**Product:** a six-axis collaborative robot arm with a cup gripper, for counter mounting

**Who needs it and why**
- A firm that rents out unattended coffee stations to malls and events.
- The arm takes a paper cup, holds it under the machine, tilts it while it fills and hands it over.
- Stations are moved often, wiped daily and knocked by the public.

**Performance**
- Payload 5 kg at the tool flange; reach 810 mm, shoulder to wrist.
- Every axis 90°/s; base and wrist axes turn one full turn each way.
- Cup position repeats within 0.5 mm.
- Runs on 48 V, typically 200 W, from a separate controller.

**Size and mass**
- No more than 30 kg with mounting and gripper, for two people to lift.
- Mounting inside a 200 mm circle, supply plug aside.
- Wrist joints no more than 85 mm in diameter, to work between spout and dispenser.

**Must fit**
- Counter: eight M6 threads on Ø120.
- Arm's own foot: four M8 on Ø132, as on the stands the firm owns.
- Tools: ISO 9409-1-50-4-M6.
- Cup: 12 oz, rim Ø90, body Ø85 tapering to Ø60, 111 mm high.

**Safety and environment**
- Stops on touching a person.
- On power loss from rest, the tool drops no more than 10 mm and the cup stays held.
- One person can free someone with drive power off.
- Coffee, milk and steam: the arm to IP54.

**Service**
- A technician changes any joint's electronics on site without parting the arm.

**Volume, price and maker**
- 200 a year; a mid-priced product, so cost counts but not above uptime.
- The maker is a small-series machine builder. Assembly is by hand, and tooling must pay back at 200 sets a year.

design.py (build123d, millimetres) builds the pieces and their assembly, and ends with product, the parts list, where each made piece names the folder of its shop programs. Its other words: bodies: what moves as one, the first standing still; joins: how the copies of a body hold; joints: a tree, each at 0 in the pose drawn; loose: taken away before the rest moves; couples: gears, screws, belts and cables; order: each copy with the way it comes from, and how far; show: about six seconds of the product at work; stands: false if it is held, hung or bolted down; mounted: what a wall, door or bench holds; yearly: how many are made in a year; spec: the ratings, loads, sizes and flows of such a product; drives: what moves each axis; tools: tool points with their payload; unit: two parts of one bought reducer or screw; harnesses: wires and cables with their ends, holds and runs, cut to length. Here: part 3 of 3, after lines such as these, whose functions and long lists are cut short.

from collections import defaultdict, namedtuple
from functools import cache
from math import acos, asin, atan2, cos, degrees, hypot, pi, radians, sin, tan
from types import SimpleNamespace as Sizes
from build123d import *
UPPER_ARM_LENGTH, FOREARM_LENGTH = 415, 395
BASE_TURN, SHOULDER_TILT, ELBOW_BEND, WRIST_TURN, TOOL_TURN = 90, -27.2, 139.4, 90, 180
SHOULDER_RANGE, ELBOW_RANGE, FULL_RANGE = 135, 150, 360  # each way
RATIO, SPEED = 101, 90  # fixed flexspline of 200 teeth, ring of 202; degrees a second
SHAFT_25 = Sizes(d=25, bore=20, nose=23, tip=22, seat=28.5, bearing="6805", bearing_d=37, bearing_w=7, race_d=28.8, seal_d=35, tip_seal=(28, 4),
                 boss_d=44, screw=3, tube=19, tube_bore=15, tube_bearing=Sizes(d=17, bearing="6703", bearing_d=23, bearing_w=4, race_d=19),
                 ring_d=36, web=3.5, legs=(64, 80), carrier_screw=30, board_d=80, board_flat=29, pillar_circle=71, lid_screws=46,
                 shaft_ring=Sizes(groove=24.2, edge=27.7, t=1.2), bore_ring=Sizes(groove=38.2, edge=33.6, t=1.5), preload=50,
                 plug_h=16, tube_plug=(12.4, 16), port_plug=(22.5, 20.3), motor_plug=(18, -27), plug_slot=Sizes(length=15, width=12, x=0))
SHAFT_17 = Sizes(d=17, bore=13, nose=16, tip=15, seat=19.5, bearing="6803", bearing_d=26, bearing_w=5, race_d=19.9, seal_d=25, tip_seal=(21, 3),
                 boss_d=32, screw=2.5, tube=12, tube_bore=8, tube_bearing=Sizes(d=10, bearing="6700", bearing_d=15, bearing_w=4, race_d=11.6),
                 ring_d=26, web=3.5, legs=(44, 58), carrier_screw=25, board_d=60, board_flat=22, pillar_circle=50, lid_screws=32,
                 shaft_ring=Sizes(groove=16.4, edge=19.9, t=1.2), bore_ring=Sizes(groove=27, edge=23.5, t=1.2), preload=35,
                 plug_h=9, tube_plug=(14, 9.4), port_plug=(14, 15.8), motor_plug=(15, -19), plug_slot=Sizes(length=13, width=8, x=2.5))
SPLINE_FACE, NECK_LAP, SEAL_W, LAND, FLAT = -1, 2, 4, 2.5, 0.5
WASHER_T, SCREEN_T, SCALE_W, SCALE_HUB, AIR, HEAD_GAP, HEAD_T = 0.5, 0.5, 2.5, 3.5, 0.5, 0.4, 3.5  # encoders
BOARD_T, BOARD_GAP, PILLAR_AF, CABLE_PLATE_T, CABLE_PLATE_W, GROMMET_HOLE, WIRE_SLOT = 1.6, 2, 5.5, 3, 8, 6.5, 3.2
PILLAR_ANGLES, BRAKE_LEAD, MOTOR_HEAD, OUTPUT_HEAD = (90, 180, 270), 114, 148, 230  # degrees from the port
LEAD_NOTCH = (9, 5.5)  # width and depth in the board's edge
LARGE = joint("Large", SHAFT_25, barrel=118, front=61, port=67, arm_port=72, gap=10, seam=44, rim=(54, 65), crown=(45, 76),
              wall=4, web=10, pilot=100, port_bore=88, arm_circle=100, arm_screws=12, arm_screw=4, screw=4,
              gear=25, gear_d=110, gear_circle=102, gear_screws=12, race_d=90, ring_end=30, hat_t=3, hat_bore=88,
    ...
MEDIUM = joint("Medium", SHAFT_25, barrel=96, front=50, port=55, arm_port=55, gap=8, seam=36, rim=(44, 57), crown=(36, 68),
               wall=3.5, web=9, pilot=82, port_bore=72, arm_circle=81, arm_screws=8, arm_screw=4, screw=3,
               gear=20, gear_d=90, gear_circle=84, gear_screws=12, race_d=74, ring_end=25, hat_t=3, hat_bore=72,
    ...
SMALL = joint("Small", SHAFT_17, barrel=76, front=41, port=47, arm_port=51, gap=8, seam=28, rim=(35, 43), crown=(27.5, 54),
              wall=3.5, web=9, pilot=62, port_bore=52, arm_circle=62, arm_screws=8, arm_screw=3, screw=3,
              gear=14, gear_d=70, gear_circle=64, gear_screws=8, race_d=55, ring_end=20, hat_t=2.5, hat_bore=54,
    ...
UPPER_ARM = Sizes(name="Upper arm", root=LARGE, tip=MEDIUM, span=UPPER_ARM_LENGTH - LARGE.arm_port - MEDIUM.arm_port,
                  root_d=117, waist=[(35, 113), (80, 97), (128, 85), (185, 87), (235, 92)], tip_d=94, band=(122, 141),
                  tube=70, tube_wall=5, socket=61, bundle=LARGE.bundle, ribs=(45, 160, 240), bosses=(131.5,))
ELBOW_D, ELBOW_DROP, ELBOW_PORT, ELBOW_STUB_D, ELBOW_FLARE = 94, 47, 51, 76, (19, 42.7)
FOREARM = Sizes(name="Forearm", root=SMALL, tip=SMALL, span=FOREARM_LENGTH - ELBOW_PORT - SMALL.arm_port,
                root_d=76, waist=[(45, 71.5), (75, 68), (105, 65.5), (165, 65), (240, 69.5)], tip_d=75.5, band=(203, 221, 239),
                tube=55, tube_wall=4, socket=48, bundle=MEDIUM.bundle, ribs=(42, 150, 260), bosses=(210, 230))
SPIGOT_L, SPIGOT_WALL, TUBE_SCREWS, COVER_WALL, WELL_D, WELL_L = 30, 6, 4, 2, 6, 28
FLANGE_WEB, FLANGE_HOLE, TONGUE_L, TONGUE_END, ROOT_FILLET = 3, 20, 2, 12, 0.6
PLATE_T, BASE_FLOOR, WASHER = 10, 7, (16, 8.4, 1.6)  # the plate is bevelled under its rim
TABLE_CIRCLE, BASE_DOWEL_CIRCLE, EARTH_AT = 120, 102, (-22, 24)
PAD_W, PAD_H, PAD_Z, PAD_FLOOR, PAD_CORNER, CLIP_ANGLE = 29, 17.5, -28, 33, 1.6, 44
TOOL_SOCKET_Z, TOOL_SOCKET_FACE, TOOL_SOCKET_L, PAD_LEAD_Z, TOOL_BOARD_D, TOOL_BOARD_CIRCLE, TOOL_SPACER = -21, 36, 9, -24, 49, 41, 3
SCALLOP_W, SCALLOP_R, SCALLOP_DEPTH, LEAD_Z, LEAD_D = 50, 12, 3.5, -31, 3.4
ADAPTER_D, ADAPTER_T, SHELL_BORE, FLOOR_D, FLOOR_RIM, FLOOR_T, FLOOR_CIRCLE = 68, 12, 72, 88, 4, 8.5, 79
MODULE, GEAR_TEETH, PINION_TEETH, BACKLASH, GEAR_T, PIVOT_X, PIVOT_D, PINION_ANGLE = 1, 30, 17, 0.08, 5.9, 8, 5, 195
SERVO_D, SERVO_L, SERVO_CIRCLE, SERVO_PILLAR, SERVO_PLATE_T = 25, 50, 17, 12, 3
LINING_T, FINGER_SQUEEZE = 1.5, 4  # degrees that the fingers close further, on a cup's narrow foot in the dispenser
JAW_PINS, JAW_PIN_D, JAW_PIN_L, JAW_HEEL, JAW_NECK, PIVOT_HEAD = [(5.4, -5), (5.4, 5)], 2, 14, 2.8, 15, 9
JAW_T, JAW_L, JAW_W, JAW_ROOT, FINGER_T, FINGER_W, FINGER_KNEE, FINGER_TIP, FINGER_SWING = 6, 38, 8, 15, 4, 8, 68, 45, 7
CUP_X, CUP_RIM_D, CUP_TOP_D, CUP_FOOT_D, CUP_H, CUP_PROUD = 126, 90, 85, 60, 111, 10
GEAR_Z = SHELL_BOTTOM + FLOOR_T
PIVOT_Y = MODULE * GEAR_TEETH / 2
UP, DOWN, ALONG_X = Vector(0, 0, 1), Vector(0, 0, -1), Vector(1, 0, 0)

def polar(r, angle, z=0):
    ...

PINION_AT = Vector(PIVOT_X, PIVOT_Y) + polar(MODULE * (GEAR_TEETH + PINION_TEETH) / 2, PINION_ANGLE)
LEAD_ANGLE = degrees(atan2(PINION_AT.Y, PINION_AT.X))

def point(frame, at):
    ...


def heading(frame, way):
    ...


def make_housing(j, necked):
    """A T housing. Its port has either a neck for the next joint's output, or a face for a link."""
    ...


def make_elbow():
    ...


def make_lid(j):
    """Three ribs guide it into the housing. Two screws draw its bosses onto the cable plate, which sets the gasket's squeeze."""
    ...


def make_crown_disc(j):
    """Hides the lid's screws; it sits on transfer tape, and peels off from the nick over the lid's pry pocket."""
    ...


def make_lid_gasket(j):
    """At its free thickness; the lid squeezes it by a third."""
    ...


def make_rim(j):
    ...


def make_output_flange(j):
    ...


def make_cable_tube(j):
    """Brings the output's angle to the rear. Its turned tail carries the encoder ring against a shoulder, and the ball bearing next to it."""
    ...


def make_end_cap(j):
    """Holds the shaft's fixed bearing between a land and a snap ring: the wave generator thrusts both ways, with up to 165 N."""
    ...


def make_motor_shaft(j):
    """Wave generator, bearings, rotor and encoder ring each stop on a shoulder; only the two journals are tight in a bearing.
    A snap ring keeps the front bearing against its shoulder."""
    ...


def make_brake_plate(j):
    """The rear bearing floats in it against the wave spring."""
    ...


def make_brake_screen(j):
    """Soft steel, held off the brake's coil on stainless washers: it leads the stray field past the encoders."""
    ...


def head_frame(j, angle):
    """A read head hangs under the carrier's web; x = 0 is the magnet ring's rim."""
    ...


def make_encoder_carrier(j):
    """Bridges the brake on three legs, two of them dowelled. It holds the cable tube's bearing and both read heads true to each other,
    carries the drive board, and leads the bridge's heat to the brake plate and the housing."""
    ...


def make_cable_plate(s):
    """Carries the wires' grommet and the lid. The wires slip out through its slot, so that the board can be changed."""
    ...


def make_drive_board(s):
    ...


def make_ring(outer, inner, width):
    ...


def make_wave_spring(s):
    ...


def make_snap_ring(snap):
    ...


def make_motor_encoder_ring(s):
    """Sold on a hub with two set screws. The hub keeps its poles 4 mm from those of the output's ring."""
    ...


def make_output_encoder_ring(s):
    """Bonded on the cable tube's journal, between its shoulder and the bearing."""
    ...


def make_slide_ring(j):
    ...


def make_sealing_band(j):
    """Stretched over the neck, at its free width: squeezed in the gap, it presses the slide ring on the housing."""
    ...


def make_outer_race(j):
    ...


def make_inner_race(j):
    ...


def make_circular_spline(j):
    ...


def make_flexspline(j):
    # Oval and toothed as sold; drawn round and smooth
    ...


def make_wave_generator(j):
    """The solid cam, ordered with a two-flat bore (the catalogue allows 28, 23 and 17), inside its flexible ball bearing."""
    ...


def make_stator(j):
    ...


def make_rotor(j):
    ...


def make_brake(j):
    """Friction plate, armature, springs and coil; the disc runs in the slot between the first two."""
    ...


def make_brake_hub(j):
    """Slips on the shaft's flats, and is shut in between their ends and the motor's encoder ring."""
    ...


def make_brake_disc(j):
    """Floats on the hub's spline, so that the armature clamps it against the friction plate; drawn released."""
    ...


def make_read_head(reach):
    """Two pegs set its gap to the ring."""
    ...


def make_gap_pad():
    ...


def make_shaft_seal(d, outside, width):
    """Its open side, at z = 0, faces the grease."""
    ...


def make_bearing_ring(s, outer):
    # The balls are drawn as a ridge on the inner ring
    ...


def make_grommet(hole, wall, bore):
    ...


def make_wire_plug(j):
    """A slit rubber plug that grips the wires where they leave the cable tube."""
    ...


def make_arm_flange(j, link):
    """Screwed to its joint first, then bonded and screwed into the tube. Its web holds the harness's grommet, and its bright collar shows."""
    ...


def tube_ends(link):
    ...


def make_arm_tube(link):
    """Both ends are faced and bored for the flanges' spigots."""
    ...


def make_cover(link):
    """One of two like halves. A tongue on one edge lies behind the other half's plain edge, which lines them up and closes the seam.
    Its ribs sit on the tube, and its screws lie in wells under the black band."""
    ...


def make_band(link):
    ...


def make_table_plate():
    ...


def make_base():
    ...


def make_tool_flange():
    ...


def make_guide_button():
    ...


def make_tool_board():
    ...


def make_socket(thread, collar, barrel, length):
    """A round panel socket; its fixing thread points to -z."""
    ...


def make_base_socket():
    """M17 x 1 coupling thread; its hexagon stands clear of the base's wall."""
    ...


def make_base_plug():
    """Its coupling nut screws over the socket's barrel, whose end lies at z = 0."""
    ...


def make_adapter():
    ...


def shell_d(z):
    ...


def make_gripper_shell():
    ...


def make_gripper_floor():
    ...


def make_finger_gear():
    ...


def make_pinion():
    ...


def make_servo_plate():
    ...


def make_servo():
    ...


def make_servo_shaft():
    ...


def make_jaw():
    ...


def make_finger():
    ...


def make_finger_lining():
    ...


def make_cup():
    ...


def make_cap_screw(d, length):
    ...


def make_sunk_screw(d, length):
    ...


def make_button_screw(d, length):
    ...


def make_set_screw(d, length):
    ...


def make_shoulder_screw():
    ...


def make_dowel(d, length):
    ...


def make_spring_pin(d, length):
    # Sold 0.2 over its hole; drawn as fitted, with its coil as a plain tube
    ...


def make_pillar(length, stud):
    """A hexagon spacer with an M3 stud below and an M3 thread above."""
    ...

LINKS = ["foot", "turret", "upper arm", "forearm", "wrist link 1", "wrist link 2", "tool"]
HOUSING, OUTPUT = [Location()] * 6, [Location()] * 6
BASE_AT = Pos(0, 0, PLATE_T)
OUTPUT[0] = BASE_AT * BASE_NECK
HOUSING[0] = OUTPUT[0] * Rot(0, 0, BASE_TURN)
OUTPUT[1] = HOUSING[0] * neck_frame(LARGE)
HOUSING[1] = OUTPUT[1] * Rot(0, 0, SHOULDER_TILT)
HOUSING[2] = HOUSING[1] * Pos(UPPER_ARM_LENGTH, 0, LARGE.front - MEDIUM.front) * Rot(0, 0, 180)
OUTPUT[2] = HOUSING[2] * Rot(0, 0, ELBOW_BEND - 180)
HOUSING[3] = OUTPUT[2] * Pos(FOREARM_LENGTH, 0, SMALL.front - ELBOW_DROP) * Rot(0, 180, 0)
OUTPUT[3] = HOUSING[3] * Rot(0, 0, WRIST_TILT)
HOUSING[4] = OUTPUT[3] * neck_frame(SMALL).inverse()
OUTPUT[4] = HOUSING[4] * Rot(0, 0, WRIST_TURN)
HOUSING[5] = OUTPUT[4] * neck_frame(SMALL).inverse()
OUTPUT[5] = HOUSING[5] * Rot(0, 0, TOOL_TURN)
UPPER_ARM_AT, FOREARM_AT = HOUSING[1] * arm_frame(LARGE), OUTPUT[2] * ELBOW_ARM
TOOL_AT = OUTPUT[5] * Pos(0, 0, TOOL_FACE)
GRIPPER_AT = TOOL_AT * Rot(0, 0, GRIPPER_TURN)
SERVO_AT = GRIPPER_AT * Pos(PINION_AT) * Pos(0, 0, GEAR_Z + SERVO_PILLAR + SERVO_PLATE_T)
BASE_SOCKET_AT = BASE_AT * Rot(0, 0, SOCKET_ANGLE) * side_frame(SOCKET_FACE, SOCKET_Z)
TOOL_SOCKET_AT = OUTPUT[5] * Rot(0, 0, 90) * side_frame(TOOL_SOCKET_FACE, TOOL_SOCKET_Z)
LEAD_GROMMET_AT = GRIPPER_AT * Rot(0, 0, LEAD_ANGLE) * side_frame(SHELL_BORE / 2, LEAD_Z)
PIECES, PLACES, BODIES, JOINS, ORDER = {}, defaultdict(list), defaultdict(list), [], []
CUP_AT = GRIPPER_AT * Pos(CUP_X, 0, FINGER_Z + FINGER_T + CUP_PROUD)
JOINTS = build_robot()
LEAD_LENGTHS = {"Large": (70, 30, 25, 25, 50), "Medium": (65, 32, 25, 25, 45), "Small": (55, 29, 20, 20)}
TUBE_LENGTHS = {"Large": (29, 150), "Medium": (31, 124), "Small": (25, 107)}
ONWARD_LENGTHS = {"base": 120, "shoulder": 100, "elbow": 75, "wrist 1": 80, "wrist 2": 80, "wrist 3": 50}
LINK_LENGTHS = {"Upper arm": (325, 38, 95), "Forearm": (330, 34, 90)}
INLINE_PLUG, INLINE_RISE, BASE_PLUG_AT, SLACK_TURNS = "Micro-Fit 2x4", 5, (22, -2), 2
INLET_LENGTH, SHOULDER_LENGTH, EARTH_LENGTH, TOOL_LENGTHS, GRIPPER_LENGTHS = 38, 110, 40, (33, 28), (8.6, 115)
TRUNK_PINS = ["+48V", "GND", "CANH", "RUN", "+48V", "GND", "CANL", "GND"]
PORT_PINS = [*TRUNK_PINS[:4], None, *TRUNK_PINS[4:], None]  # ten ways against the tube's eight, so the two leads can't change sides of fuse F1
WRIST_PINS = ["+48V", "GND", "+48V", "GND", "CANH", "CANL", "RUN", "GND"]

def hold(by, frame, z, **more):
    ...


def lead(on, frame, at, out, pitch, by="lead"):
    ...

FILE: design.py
def wires(nets, size, colours, amps, first=1):
    return [[net, f"a.{k}", f"b.{k}", f"{size} {colour} PTFE flex", amps] for k, (net, colour) in enumerate(zip(nets.split(), colours.split()), first)]


def bus_wires(amps, brakes, size, first=WRIST_PINS, second=WRIST_PINS, supply="+48V"):
    """Two supply pairs, RUN with its own return, and the CAN pair, between two plugs. A board's fuse parts its net FEED from +48V."""
    def core(net, k, colour, size, amps, kind="PTFE flex"):
        a, b = ([pin for pin, name in enumerate(plug, 1) if name == net][k] for plug in (first, second))
        return [supply if net == "+48V" else net, f"a.{a}", f"b.{b}", f"{size} {colour} {kind}", amps]

    thin, run = "AWG26" if size == "AWG26" else "AWG24", round(0.31 * brakes + 0.01, 2)
    return [*[core(net, k, colour, size, amps / 2) for k in (0, 1) for net, colour in (("+48V", "red"), ("GND", "black"))],
            core("RUN", 0, "orange", thin, run), core("GND", 2, "grey", thin, run),
            *[core(net, 0, colour, "AWG26", 0.05, "PTFE flex twisted pair") for net, colour in (("CANH", "white"), ("CANL", "green"))]]


def plug_top(j):
    return j.board + BOARD_T + j.shaft.plug_h


def joint_leads(c):
    """Motor, brake, encoders and winding thermistor to the joint's own board."""
    j, s = c.j, c.j.shaft
    edge, sensor = s.board_d / 2 - LEAD_NOTCH[1], "red black yellow blue"
    beside, level = max(j.lead_r, s.board_flat + 3.5), j.board + BOARD_T + 3

    def round_edge(angle):
        return [polar(edge + 6, angle, j.board - 1)]

    def from_head(k, angle):
        return lead(c.heads[k], c.at * head_frame(j, angle), (8, 0, -2), ALONG_X, 0.9)

    leads = [
        ("motor", "J3", lead(c.stator, c.at, (j.lead_r, -2.5, j.seat - 1), UP, 2.1), wires("U V W", j.wire, "yellow green blue", j.amps),
         [(beside, -2.5, j.brake_end), (beside, 2, level - 3), (s.board_flat - 3, 5, level + 1)]),
        ("brake", "J4", lead(c.brake, c.at * Rot(0, 0, BRAKE_LEAD), (j.brake_d / 2, 0, j.brake_end - 2), ALONG_X, 0.9),
         wires("COIL BRAKE", "AWG30", "red blue", 0.3), round_edge(BRAKE_LEAD)),
        ("motor encoder", "J5", from_head(0, MOTOR_HEAD), wires("+3V3 GND CLOCK1 DATA1", "AWG30", sensor, 0.03), round_edge(MOTOR_HEAD)),
        ("output encoder", "J6", from_head(1, OUTPUT_HEAD), wires("+3V3 GND CLOCK2 DATA2", "AWG30", sensor, 0.03), round_edge(OUTPUT_HEAD))]
    if s is SHAFT_25:
        leads.append(("thermistor", "J7", lead(c.stator, c.at, (j.lead_r, 4.5, j.seat - 1), UP, 0.9), wires("WINDING GND", "AWG30", "white black", 0.01),
                      [(beside - 1, 5, j.plate_end), (beside + 2, 10, j.board - 1)]))
    return [{"name": f"{c.name} {what}", "after": c.grommet, "ends": {"a": end, "b": board_plug(c.board, ref)},
             "runs": [["a", length, *[point(c.at, p) for p in way], "b"]], "wires": cores}
            for (what, ref, end, cores, way), length in zip(leads, LEAD_LENGTHS[j.name])]


def board_plug(board, ref):
    return {"board": board, "ref": ref, "keyed": "by the lead's length"}


def from_port(c):
    """The way from the middle of a housing's port, past the board's edge, into J2."""
    j, s = c.j, c.j.shaft
    x, (plug_x, plug_y) = max(j.lead_r + 7, s.board_flat + 8), s.port_plug
    return [point(c.at, p) for p in ((j.barrel / 2 - 4, 1, j.front + 3), (x, 3, j.plate_end + 2), (s.board_flat + 4, plug_y - 4, j.board),
                                     (s.board_flat + 3, plug_y - 4, plug_top(j)), (plug_x + 4, plug_y - 2, plug_top(j) + 5))]


def through_tube(c, far_end, way, cores, until="b"):
    """From J1 over the grommet and down the cable tube, where the loose wires twist, and on to the far end.
    It is threaded while the joint is on the bench, before the cable plate covers the tube and the two grommets go in."""
    j, (first, twisting), (x, y) = c.j, TUBE_LENGTHS[c.j.name], c.j.shaft.tube_plug
    return {"name": f"{c.name} bus", "after": c.board, "wires": cores,
            "ends": {"a": {**board_plug(c.board, "J1"), "after": c.cable_plate, "fitted_in_place": j is SMALL}, "b": far_end},
            "holds": {"rear": hold(c.grommet, c.at, j.cable_plate + CABLE_PLATE_T / 2, after=c.grommet),
                      "front": hold(c.plug, c.out_at, j.tube_start + 0.5, after=c.plug)},
            "runs": [["a", first, point(c.at, (x / 2, y / 2, plug_top(j) + 5)), "rear", twisting, "front", ONWARD_LENGTHS[c.name], *way, until]]}


def inline_plug(on, frame, at, out):
    """One half of a plug pair that is stuck to a wall with foam tape. It is mated while the two assemblies are held apart."""
    return {"on": on, "by": INLINE_PLUG, "at": point(frame, at), "out": heading(frame, out), "row": heading(frame, ALONG_X)}


def link_plug(link, at, out):
    """The pair lies in the mouth of the tip flange's spigot."""
    return inline_plug(link.tip_flange, at, (0, link.socket / 2 - SPIGOT_WALL - INLINE_RISE, tube_ends(link)[1] - SPIGOT_L), out)


def along_link(harness, link, at, following, cores):
    """Carries a harness on through a link's root flange to the plug pair, with its spare length coiled against the tube's wall.
    A short tail goes on from there through the tip flange to the next board."""
    (inside, stub, last), r = LINK_LENGTHS[link.name], link.tube / 2 - link.tube_wall - 2 * link.bundle
    root, tip = (hold(grommet, at, z, after=grommet) for grommet, z in zip(link.grommets, (FLANGE_WEB / 2, link.span - FLANGE_WEB / 2)))
    coil = [point(at, polar(r, 360 * SLACK_TURNS * k / 8, link.span * (0.2 + 0.05 * k))) for k in range(8)]
    return [{**harness, "holds": {**harness.get("holds", {}), "root": root}, "runs": [*harness["runs"], {"via": ["root", inside, *coil, "b"], "cover": "braid"}]},
            {"name": f"{link.name.lower()} tail", "after": link.flanges[1], "holds": {"tip": tip}, "wires": cores,
             "ends": {"a": {**link_plug(link, at, UP), "mates": harness["name"] + ".b"}, "b": board_plug(following.board, "J2")},
             "runs": [["a", stub, "tip", last, *from_port(following), "b"]]}]


def bus_harnesses():
    j1, j2, j3, j4, j5, j6 = JOINTS
    trunk, to_port = ("AWG22", TRUNK_PINS, TRUNK_PINS), ("AWG22", TRUNK_PINS, PORT_PINS)

    def onward(board, ref, c):
        return {**board_plug(board, ref), "after": c.coupled}

    def base_plug(way):
        return inline_plug("Base-1", BASE_AT, (*BASE_PLUG_AT, BASE_FLOOR + INLINE_RISE), (0, way, 0))

    inlet = {"name": "inlet", "after": "Base socket-1", "runs": [["a", INLET_LENGTH, "b"]], "wires": bus_wires(7, 6, *trunk),
             "ends": {"a": lead("Base socket-1", BASE_SOCKET_AT, (0, 0, -9), DOWN, 1.3, "solder"), "b": {**base_plug(1), "mates": "base bus.b"}}}
    base_loop = [point(BASE_AT, polar(r, angle, BASE_FLOOR + INLINE_RISE)) for r, angle in ((14, 180), (30, 195), (36, 230), (36, 270), (32, 305))]
    earth = {"name": "earth", "after": "Base socket-1", "runs": [["a", EARTH_LENGTH, "b"]], "wires": [["PE", "a.9", "b.1", "AWG18 green-yellow PTFE"]],
             "ends": {"a": lead("Base socket-1", BASE_SOCKET_AT, (-4, 0, -9), DOWN, 2, "solder"),
                      "b": {"on": "Button screw M4x6-1", "by": "ring M4", "at": point(BASE_AT, (*EARTH_AT, BASE_FLOOR)), "out": ALONG_X}}}
    upper_arm = {"name": "upper arm bus", "after": UPPER_ARM.flanges[0], "wires": bus_wires(5, 4, "AWG22", PORT_PINS, TRUNK_PINS),
                 "ends": {"a": board_plug(j2.board, "J2"), "b": link_plug(UPPER_ARM, UPPER_ARM_AT, DOWN)},
                 "runs": [["a", SHOULDER_LENGTH, *from_port(j2)[::-1], "root"]]}
    forearm = through_tube(j3, link_plug(FOREARM, FOREARM_AT, DOWN), [point(OUTPUT[2], (10, 0, 10 - ELBOW_DROP))],
                           bus_wires(2.5, 3, "AWG24", TRUNK_PINS, TRUNK_PINS, "FEED>+48V"), "root")
    return [inlet, earth, through_tube(j1, base_plug(-1), base_loop, bus_wires(7, 6, *trunk, "FEED>+48V")),
            through_tube(j2, onward(j1.board, "J2", j2), from_port(j1), bus_wires(6, 5, *to_port, "FEED>+48V")),
            *along_link(upper_arm, UPPER_ARM, UPPER_ARM_AT, j3, bus_wires(5, 4, *to_port)),
            *along_link(forearm, FOREARM, FOREARM_AT, j4, bus_wires(2.5, 3, "AWG24", TRUNK_PINS)),
            through_tube(j4, onward(j5.board, "J2", j4), from_port(j5), bus_wires(2, 2, "AWG26")),
            through_tube(j5, onward(j6.board, "J2", j5), from_port(j6), bus_wires(1.2, 1, "AWG26")),
            through_tube(j6, board_plug("Tool board-1", "J1"), [point(j6.out_at, p) for p in ((-2, -5, -22), (-9, -13, -19), (-15, -6, -14))],
                         bus_wires(0.4, 0, "AWG26"))]


def tool_harnesses():
    at = OUTPUT[5]
    return [{"name": "tool socket", "after": "Guide button-1", "runs": [["a", TOOL_LENGTHS[0], point(at, (2, 12, -15)), "b"]],
             "ends": {"a": lead("Tool socket-1", TOOL_SOCKET_AT, (0, 0, -9), DOWN, 1), "b": {"board": "Tool board-1", "ref": "J2"}},
             "wires": wires("+24V IN GND OUT", "AWG28", "brown white blue black", 0.7)},
            {"name": "guide button", "after": "Guide button-1", "runs": [["a", TOOL_LENGTHS[1], point(at, (-4, -20, -16)), "b"]],
             "ends": {"a": lead("Guide button-1", at * Rot(0, 0, 270), (PAD_FLOOR, 0, PAD_LEAD_Z), -ALONG_X, 1), "b": {"board": "Tool board-1", "ref": "J3"}},
             "wires": wires("GUIDE GND", "AWG28", "yellow black", 0.01)}]

def gripper_lead():
    """A loop from the servo to the tool socket."""
    # A lead strapped along the outside of the arm would not follow the wrist's full turns: the gripper is fed through the arm
    plug = {"on": "Tool socket-1", "by": "M8 4", "at": point(TOOL_SOCKET_AT, (0, 0, TOOL_SOCKET_L)), "out": heading(TOOL_SOCKET_AT, UP),
            "row": UP, "exit": -ALONG_X, "fitted_in_place": True}
    servo = lead("Gripper servo-1", GRIPPER_AT * Rot(0, 0, LEAD_ANGLE), (PINION_AT.length + SERVO_D / 2, 0, LEAD_Z), ALONG_X, 1)
    return {"name": "gripper lead", "holds": {"grommet": hold("Lead grommet-1", LEAD_GROMMET_AT, 2.5)}, "ends": {"a": servo, "b": plug},
            "runs": [["a", GRIPPER_LENGTHS[0], "grommet", GRIPPER_LENGTHS[1], point(TOOL_AT, (-46, 52, 0)), "b"]],
            "cables": [{"kind": "4x0.14 grey robot cable", "d": LEAD_D, "from": "a", "to": "b",
                        "cores": [["+24V", "1", "1", "brown", 0.7], ["IN", "2", "2", "white", 0.02], ["GND", "3", "3", "blue", 0.7],
                                  ["OUT", "4", "4", "black", 0.02]]}]}


HARNESSES = [*[h for c in JOINTS for h in joint_leads(c)], *bus_harnesses(), *tool_harnesses(), gripper_lead()]


def copies(name, piece):
    return [place * piece for place in PLACES[name]]


if __name__ == "__main__":
    assembly = Compound(children=[
        *copies("Table plate", make_table_plate()),  # Table plate
        *copies("Base", make_base()),  # Base
        *copies("Base socket", make_base_socket()),  # Base socket
        *copies("Base plug", make_base_plug()),  # Base plug
        *copies("Dowel 6x10", make_dowel(6, 10)),  # Dowel 6x10
        *copies("Washer M8", make_ring(*WASHER)),  # Washer M8
        *copies("Cap screw M8x20", make_cap_screw(8, 20)),  # Cap screw M8x20
        *copies("Button screw M4x6", make_button_screw(4, 6)),  # Button screw M4x6
        *copies("Large neck housing", make_housing(LARGE, necked=True)),  # Large neck housing
        *copies("Large motor stator", make_stator(LARGE)),  # Large motor stator
        *copies("Large motor rotor", make_rotor(LARGE)),  # Large motor rotor
        *copies("Large end cap", make_end_cap(LARGE)),  # Large end cap
        *copies("Large motor shaft", make_motor_shaft(LARGE)),  # Large motor shaft
        *copies("Bearing 6805 outer ring", make_bearing_ring(SHAFT_25, outer=True)),  # Bearing 6805 outer ring
        *copies("Bearing 6805 inner ring", make_bearing_ring(SHAFT_25, outer=False)),  # Bearing 6805 inner ring
        *copies("Shaft seal 25", make_shaft_seal(SHAFT_25.d, SHAFT_25.seal_d, SEAL_W)),  # Shaft seal 25
        *copies("Bore snap ring 37", make_snap_ring(SHAFT_25.bore_ring)),  # Bore snap ring 37
        *copies("Shaft snap ring 25", make_snap_ring(SHAFT_25.shaft_ring)),  # Shaft snap ring 25
        *copies("Large brake plate", make_brake_plate(LARGE)),  # Large brake plate
        *copies("Wave spring 6805", make_wave_spring(SHAFT_25)),  # Wave spring 6805
        *copies("Dowel 2.5x8", make_dowel(2.5, 8)),  # Dowel 2.5x8
        *copies("Large wave generator", make_wave_generator(LARGE)),  # Large wave generator
        *copies("Large flexspline", make_flexspline(LARGE)),  # Large flexspline
        *copies("Large circular spline", make_circular_spline(LARGE)),  # Large circular spline
        *copies("Large roller bearing outer ring", make_outer_race(LARGE)),  # Large roller bearing outer ring
        *copies("Large roller bearing inner ring", make_inner_race(LARGE)),  # Large roller bearing inner ring
        *copies("Large output flange", make_output_flange(LARGE)),  # Large output flange
        *copies("Shaft seal 22", make_shaft_seal(SHAFT_25.tip, *SHAFT_25.tip_seal)),  # Shaft seal 22
        *copies("Large brake", make_brake(LARGE)),  # Large brake
        *copies("Large brake hub", make_brake_hub(LARGE)),  # Large brake hub
        *copies("Large brake disc", make_brake_disc(LARGE)),  # Large brake disc
        *copies("Large brake screen", make_brake_screen(LARGE)),  # Large brake screen
        *copies("Washer M3", make_ring(7, 3.2, WASHER_T)),  # Washer M3
        *copies("Motor encoder ring 25", make_motor_encoder_ring(SHAFT_25)),  # Motor encoder ring 25
        *copies("Large encoder carrier", make_encoder_carrier(LARGE)),  # Large encoder carrier
        *copies("Large cable tube", make_cable_tube(LARGE)),  # Large cable tube
        *copies("Output encoder ring 25", make_output_encoder_ring(SHAFT_25)),  # Output encoder ring 25
        *copies("Bearing 6703 outer ring", make_bearing_ring(SHAFT_25.tube_bearing, outer=True)),  # Bearing 6703 outer ring
        *copies("Bearing 6703 inner ring", make_bearing_ring(SHAFT_25.tube_bearing, outer=False)),  # Bearing 6703 inner ring
        *copies("Motor encoder head", make_read_head(LARGE.carrier - LARGE.motor_ring)),  # Motor encoder head
        *copies("Output encoder head", make_read_head(HEAD_T)),  # Output encoder head
        *copies("Cap screw M2x6", make_cap_screw(2, 6)),  # Cap screw M2x6
        *copies("Drive board 80", make_drive_board(SHAFT_25)),  # Drive board 80
        *copies("Cable plate 80", make_cable_plate(SHAFT_25)),  # Cable plate 80
        *copies("Large grommet", make_grommet(GROMMET_HOLE, CABLE_PLATE_T, LARGE.bundle)),  # Large grommet
        *copies("Large wire plug", make_wire_plug(LARGE)),  # Large wire plug
        *copies("Gap pad", make_gap_pad()),  # Gap pad
        *copies("Dowel 2.5x6", make_dowel(2.5, 6)),  # Dowel 2.5x6
        *copies("Cap screw M4x12", make_cap_screw(4, 12)),  # Cap screw M4x12
        *copies("Cap screw M4x35", make_cap_screw(4, 35)),  # Cap screw M4x35
        *copies("Cap screw M4x25", make_cap_screw(4, 25)),  # Cap screw M4x25
        *copies("Cap screw M3x22", make_cap_screw(3, 22)),  # Cap screw M3x22
        *copies("Set screw M2x3", make_set_screw(2, 3)),  # Set screw M2x3
        *copies("Cap screw M3x30", make_cap_screw(3, 30)),  # Cap screw M3x30
        *copies("Set screw M3x5", make_set_screw(3, 5)),  # Set screw M3x5
        *copies("Pillar M3x12", make_pillar(12, 6)),  # Pillar M3x12
        *copies("Button screw M3x6", make_button_screw(3, 6)),  # Button screw M3x6
        *copies("Large arm housing", make_housing(LARGE, necked=False)),  # Large arm housing
        *copies("Medium arm housing", make_housing(MEDIUM, necked=False)),  # Medium arm housing
        *copies("Medium motor stator", make_stator(MEDIUM)),  # Medium motor stator
        *copies("Medium motor rotor", make_rotor(MEDIUM)),  # Medium motor rotor
        *copies("Medium end cap", make_end_cap(MEDIUM)),  # Medium end cap
        *copies("Medium motor shaft", make_motor_shaft(MEDIUM)),  # Medium motor shaft
        *copies("Medium brake plate", make_brake_plate(MEDIUM)),  # Medium brake plate
        *copies("Medium wave generator", make_wave_generator(MEDIUM)),  # Medium wave generator
        *copies("Medium flexspline", make_flexspline(MEDIUM)),  # Medium flexspline
        *copies("Medium circular spline", make_circular_spline(MEDIUM)),  # Medium circular spline
        *copies("Medium roller bearing outer ring", make_outer_race(MEDIUM)),  # Medium roller bearing outer ring
        *copies("Medium roller bearing inner ring", make_inner_race(MEDIUM)),  # Medium roller bearing inner ring
        *copies("Medium output flange", make_output_flange(MEDIUM)),  # Medium output flange
        *copies("Medium brake", make_brake(MEDIUM)),  # Medium brake
        *copies("Medium brake hub", make_brake_hub(MEDIUM)),  # Medium brake hub
        *copies("Medium brake disc", make_brake_disc(MEDIUM)),  # Medium brake disc
        *copies("Medium brake screen", make_brake_screen(MEDIUM)),  # Medium brake screen
        *copies("Medium encoder carrier", make_encoder_carrier(MEDIUM)),  # Medium encoder carrier
        *copies("Medium cable tube", make_cable_tube(MEDIUM)),  # Medium cable tube
        *copies("Elbow drive board", make_drive_board(SHAFT_25)),  # Elbow drive board
        *copies("Medium grommet", make_grommet(GROMMET_HOLE, CABLE_PLATE_T, MEDIUM.bundle)),  # Medium grommet
        *copies("Medium wire plug", make_wire_plug(MEDIUM)),  # Medium wire plug
        *copies("Cap screw M3x12", make_cap_screw(3, 12)),  # Cap screw M3x12
        *copies("Cap screw M3x20", make_cap_screw(3, 20)),  # Cap screw M3x20
        *copies("Cap screw M3x18", make_cap_screw(3, 18)),  # Cap screw M3x18
        *copies("Pillar M3x8", make_pillar(8, 6)),  # Pillar M3x8
        *copies("Small arm housing", make_housing(SMALL, necked=False)),  # Small arm housing
        *copies("Small motor stator", make_stator(SMALL)),  # Small motor stator
        *copies("Small motor rotor", make_rotor(SMALL)),  # Small motor rotor
        *copies("Small end cap", make_end_cap(SMALL)),  # Small end cap
        *copies("Small motor shaft", make_motor_shaft(SMALL)),  # Small motor shaft
        *copies("Bearing 6803 outer ring", make_bearing_ring(SHAFT_17, outer=True)),  # Bearing 6803 outer ring
        *copies("Bearing 6803 inner ring", make_bearing_ring(SHAFT_17, outer=False)),  # Bearing 6803 inner ring
        *copies("Shaft seal 17", make_shaft_seal(SHAFT_17.d, SHAFT_17.seal_d, SEAL_W)),  # Shaft seal 17
        *copies("Bore snap ring 26", make_snap_ring(SHAFT_17.bore_ring)),  # Bore snap ring 26
        *copies("Shaft snap ring 17", make_snap_ring(SHAFT_17.shaft_ring)),  # Shaft snap ring 17
        *copies("Small brake plate", make_brake_plate(SMALL)),  # Small brake plate
        *copies("Wave spring 6803", make_wave_spring(SHAFT_17)),  # Wave spring 6803
        *copies("Small wave generator", make_wave_generator(SMALL)),  # Small wave generator
        *copies("Small flexspline", make_flexspline(SMALL)),  # Small flexspline
        *copies("Small circular spline", make_circular_spline(SMALL)),  # Small circular spline
        *copies("Small roller bearing outer ring", make_outer_race(SMALL)),  # Small roller bearing outer ring
        *copies("Small roller bearing inner ring", make_inner_race(SMALL)),  # Small roller bearing inner ring
        *copies("Small output flange", make_output_flange(SMALL)),  # Small output flange
        *copies("Shaft seal 15", make_shaft_seal(SHAFT_17.tip, *SHAFT_17.tip_seal)),  # Shaft seal 15
        *copies("Small brake", make_brake(SMALL)),  # Small brake
        *copies("Small brake hub", make_brake_hub(SMALL)),  # Small brake hub
        *copies("Small brake disc", make_brake_disc(SMALL)),  # Small brake disc
        *copies("Small brake screen", make_brake_screen(SMALL)),  # Small brake screen
        *copies("Washer M2.5", make_ring(6, 2.7, WASHER_T)),  # Washer M2.5
        *copies("Motor encoder ring 17", make_motor_encoder_ring(SHAFT_17)),  # Motor encoder ring 17
        *copies("Small encoder carrier", make_encoder_carrier(SMALL)),  # Small encoder carrier
        *copies("Small cable tube", make_cable_tube(SMALL)),  # Small cable tube
        *copies("Output encoder ring 17", make_output_encoder_ring(SHAFT_17)),  # Output encoder ring 17
        *copies("Bearing 6700 outer ring", make_bearing_ring(SHAFT_17.tube_bearing, outer=True)),  # Bearing 6700 outer ring
        *copies("Bearing 6700 inner ring", make_bearing_ring(SHAFT_17.tube_bearing, outer=False)),  # Bearing 6700 inner ring
        *copies("Drive board 60", make_drive_board(SHAFT_17)),  # Drive board 60
        *copies("Cable plate 60", make_cable_plate(SHAFT_17)),  # Cable plate 60
        *copies("Small grommet", make_grommet(GROMMET_HOLE, CABLE_PLATE_T, SMALL.bundle)),  # Small grommet
        *copies("Small wire plug", make_wire_plug(SMALL)),  # Small wire plug
        *copies("Cap screw M3x10", make_cap_screw(3, 10)),  # Cap screw M3x10
        *copies("Cap screw M3x25", make_cap_screw(3, 25)),  # Cap screw M3x25
        *copies("Cap screw M2.5x14", make_cap_screw(2.5, 14)),  # Cap screw M2.5x14
        *copies("Cap screw M2.5x25", make_cap_screw(2.5, 25)),  # Cap screw M2.5x25
        *copies("Pillar M3x5", make_pillar(5, 6)),  # Pillar M3x5
        *copies("Small neck housing", make_housing(SMALL, necked=True)),  # Small neck housing
        *copies("Large slide ring", make_slide_ring(LARGE)),  # Large slide ring
        *copies("Large sealing band", make_sealing_band(LARGE)),  # Large sealing band
        *copies("Sunk screw M4x12", make_sunk_screw(4, 12)),  # Sunk screw M4x12
        *copies("Upper arm tube", make_arm_tube(UPPER_ARM)),  # Upper arm tube
        *copies("Large arm flange", make_arm_flange(LARGE, UPPER_ARM)),  # Large arm flange
        *copies("Upper arm grommet", make_grommet(FLANGE_HOLE, FLANGE_WEB, UPPER_ARM.bundle)),  # Upper arm grommet
        *copies("Dowel 4x8", make_dowel(4, 8)),  # Dowel 4x8
        *copies("Cap screw M4x16", make_cap_screw(4, 16)),  # Cap screw M4x16
        *copies("Medium arm flange", make_arm_flange(MEDIUM, UPPER_ARM)),  # Medium arm flange
        *copies("Sunk screw M4x10", make_sunk_screw(4, 10)),  # Sunk screw M4x10
        *copies("Elbow", make_elbow()),  # Elbow
        *copies("Medium slide ring", make_slide_ring(MEDIUM)),  # Medium slide ring
        *copies("Medium sealing band", make_sealing_band(MEDIUM)),  # Medium sealing band
        *copies("Sunk screw M3x10", make_sunk_screw(3, 10)),  # Sunk screw M3x10
        *copies("Forearm tube", make_arm_tube(FOREARM)),  # Forearm tube
        *copies("Small arm flange", make_arm_flange(SMALL, FOREARM)),  # Small arm flange
        *copies("Forearm grommet", make_grommet(FLANGE_HOLE, FLANGE_WEB, FOREARM.bundle)),  # Forearm grommet
        *copies("Set screw M3x10", make_set_screw(3, 10)),  # Set screw M3x10
        *copies("Small slide ring", make_slide_ring(SMALL)),  # Small slide ring
        *copies("Small sealing band", make_sealing_band(SMALL)),  # Small sealing band
        *copies("Tool flange", make_tool_flange()),  # Tool flange
        *copies("Tool socket", make_socket(10, 12, 8, TOOL_SOCKET_L)),  # Tool socket
        *copies("Guide button", make_guide_button()),  # Guide button
        *copies("Board spacer", make_ring(5, 2.7, TOOL_SPACER)),  # Board spacer
        *copies("Tool board", make_tool_board()),  # Tool board
        *copies("Cap screw M2.5x8", make_cap_screw(2.5, 8)),  # Cap screw M2.5x8
        *copies("Large lid", make_lid(LARGE)),  # Large lid
        *copies("Large rim", make_rim(LARGE)),  # Large rim
        *copies("Large lid gasket", make_lid_gasket(LARGE)),  # Large lid gasket
        *copies("Large crown disc", make_crown_disc(LARGE)),  # Large crown disc
        *copies("Cap screw M3x5", make_cap_screw(3, 5)),  # Cap screw M3x5
        *copies("Medium lid", make_lid(MEDIUM)),  # Medium lid
        *copies("Medium rim", make_rim(MEDIUM)),  # Medium rim
        *copies("Medium lid gasket", make_lid_gasket(MEDIUM)),  # Medium lid gasket
        *copies("Medium crown disc", make_crown_disc(MEDIUM)),  # Medium crown disc
        *copies("Small lid", make_lid(SMALL)),  # Small lid
        *copies("Small rim", make_rim(SMALL)),  # Small rim
        *copies("Small lid gasket", make_lid_gasket(SMALL)),  # Small lid gasket
        *copies("Small crown disc", make_crown_disc(SMALL)),  # Small crown disc
        *copies("Gripper floor", make_gripper_floor()),  # Gripper floor
        *copies("Finger gear", make_finger_gear()),  # Finger gear
        *copies("Pivot screw", make_shoulder_screw()),  # Pivot screw
        *copies("Jaw", make_jaw()),  # Jaw
        *copies("Finger", make_finger()),  # Finger
        *copies("Finger lining", make_finger_lining()),  # Finger lining
        *copies("Finger spring pin", make_spring_pin(JAW_PIN_D, JAW_PIN_L)),  # Finger spring pin
        *copies("Cap screw M3x14", make_cap_screw(3, 14)),  # Cap screw M3x14
        *copies("Gripper servo", make_servo()),  # Gripper servo
        *copies("Servo plate", make_servo_plate()),  # Servo plate
        *copies("Gripper servo shaft", make_servo_shaft()),  # Gripper servo shaft
        *copies("Pinion", make_pinion()),  # Pinion
        *copies("Set screw M3x4", make_set_screw(3, 4)),  # Set screw M3x4
        *copies("Gripper shell", make_gripper_shell()),  # Gripper shell
        *copies("Lead grommet", make_grommet(GROMMET_HOLE, (shell_d(LEAD_Z - 4) - SHELL_BORE) / 2, LEAD_D)),  # Lead grommet
        *copies("Cap screw M3x8", make_cap_screw(3, 8)),  # Cap screw M3x8
        *copies("Gripper adapter", make_adapter()),  # Gripper adapter
        *copies("Dowel 6x12", make_dowel(6, 12)),  # Dowel 6x12
        *copies("Cap screw M6x14", make_cap_screw(6, 14)),  # Cap screw M6x14
        *copies("Upper arm cover", make_cover(UPPER_ARM)),  # Upper arm cover
        *copies("Cap screw M3x6", make_cap_screw(3, 6)),  # Cap screw M3x6
        *copies("Upper arm band", make_band(UPPER_ARM)),  # Upper arm band
        *copies("Forearm cover", make_cover(FOREARM)),  # Forearm cover
        *copies("Forearm band", make_band(FOREARM)),  # Forearm band
        *copies("Cup", make_cup()),  # Cup
    ])


def hinge(name, on, moves, frame, span=None):
    return {"name": name, "type": "hinge", "on": on, "moves": moves, "at": frame.position, "axis": heading(frame, UP), **({"range": span} if span else {})}


def reach(out, up):
    """Joint angles that bring the wrist so far out and up from where it is drawn, with the cup upright."""
    wrist = HOUSING[3].position - HOUSING[1].position + Vector(out, 0, up)
    a, b, span = UPPER_ARM_LENGTH, FOREARM_LENGTH, hypot(wrist.X, wrist.Z)
    shoulder = round(degrees(atan2(wrist.X, wrist.Z) - acos((a * a + span * span - b * b) / (2 * a * span))) - SHOULDER_TILT, 1)
    elbow = round(degrees(acos((span * span - a * a - b * b) / (2 * a * b))) - ELBOW_BEND, 1)
    return {"shoulder": shoulder, "elbow": elbow, "wrist 1": shoulder + elbow}


SHOW = [{"move": {"base": 20, **reach(110, 110), "wrist 3": 50}, "seconds": 1.3},  # under the coffee machine's spout
        {"move": {"wrist 2": 20}, "seconds": 0.6},  # tilted while it fills
        {"move": {"wrist 2": 0}, "seconds": 0.6},
        {"move": {"base": -60, **reach(200, 30), "wrist 3": -25}, "seconds": 1.8},  # round to the guest
        {"move": reach(260, CUP_H + 1 - CUP_AT.position.Z), "seconds": 1},  # down on the table
        {"move": {"grip": FINGER_SWING}, "seconds": 0.7}]
# Each joint's own travel. The controller must keep the arm off the table, the base plug and its other links
RANGES = {"shoulder": [-SHOULDER_RANGE - SHOULDER_TILT, SHOULDER_RANGE - SHOULDER_TILT], "elbow": [-ELBOW_RANGE - ELBOW_BEND, ELBOW_RANGE - ELBOW_BEND]}

product = {
    "name": "Coffee-serving collaborative robot arm",
    "yearly": 200,
    "pieces": PIECES,
    "bodies": dict(BODIES),
    "joins": JOINS,
    "joints": [
        *[hinge(c.name, LINKS[k], LINKS[k + 1], c.at, RANGES.get(c.name, [-FULL_RANGE, FULL_RANGE])) for k, c in enumerate(JOINTS)],
        *[hinge(c.spin, c.case, c.spin, c.at * Pos(0, 0, c.j.iron_start)) for c in JOINTS],
        hinge("grip", "tool", "finger A", GRIPPER_AT * Pos(PIVOT_X, PIVOT_Y, GEAR_Z), [-FINGER_SQUEEZE, FINGER_SWING]),
        hinge("finger B", "tool", "finger B", GRIPPER_AT * Pos(PIVOT_X, -PIVOT_Y, GEAR_Z)),
        hinge("gripper pinion", "tool", "gripper pinion", SERVO_AT),
        # The cup hangs in the fingers by its taper; open fingers also let it out forward
        {"name": "cup", "type": "slide", "on": "tool", "moves": "cup", "at": CUP_AT.position, "axis": UP, "range": [0, 120], "loose": True}],
    "couples": [
        *[{"follows": c.spin, "drive": c.name, "ratio": -RATIO if k < 2 else RATIO, "between": [c.wave, c.spline], "unit": True}
          for k, c in enumerate(JOINTS)],
        {"follows": "finger B", "drive": "grip", "ratio": -1, "between": ["Finger gear-2", "Finger gear-1"]},
        {"follows": "gripper pinion", "drive": "grip", "ratio": -GEAR_TEETH / PINION_TEETH, "between": ["Pinion-1", "Finger gear-1"]}],
    # Rated is the gear's figure for full life. Level at full load the shoulder holds about 110 N m, under the 140 that its gear may
    # bear on average; a ramp of 0.3 s to full speed brings that to 160.
    "drives": [
        *[{"joint": c.name, "by": [c.stator, c.rotor], "rated": c.j.rated, "peak": c.j.peak, "speed": SPEED, "brake": True} for c in JOINTS],
        {"joint": "grip", "by": ["Gripper servo-1", "Gripper servo shaft-1"], "rated": 1.3, "peak": 1.8, "speed": 60, "brake": True}],  # peak at 0.6 A
    "tools": [{"on": "Tool flange-1", "at": TOOL_AT.position, "payload_kg": 5}],  # the flange's rating; the fingers carry a full cup
    "harnesses": HARNESSES,
    "order": ORDER,
    "show": SHOW,
    "stands": False,
    "mounted": ["Table plate-1"],  # its eight M6 screws belong to the table, and are left out
    # IP54 is meant for the arm; the gripper's finger windows are open
    "spec": {"grams": 25800, "volts": 48, "watts": 200, "ip": 54, "mates": [["Tool flange-1", "PCD 50"], ["Base-1", "PCD 132"]]},
}
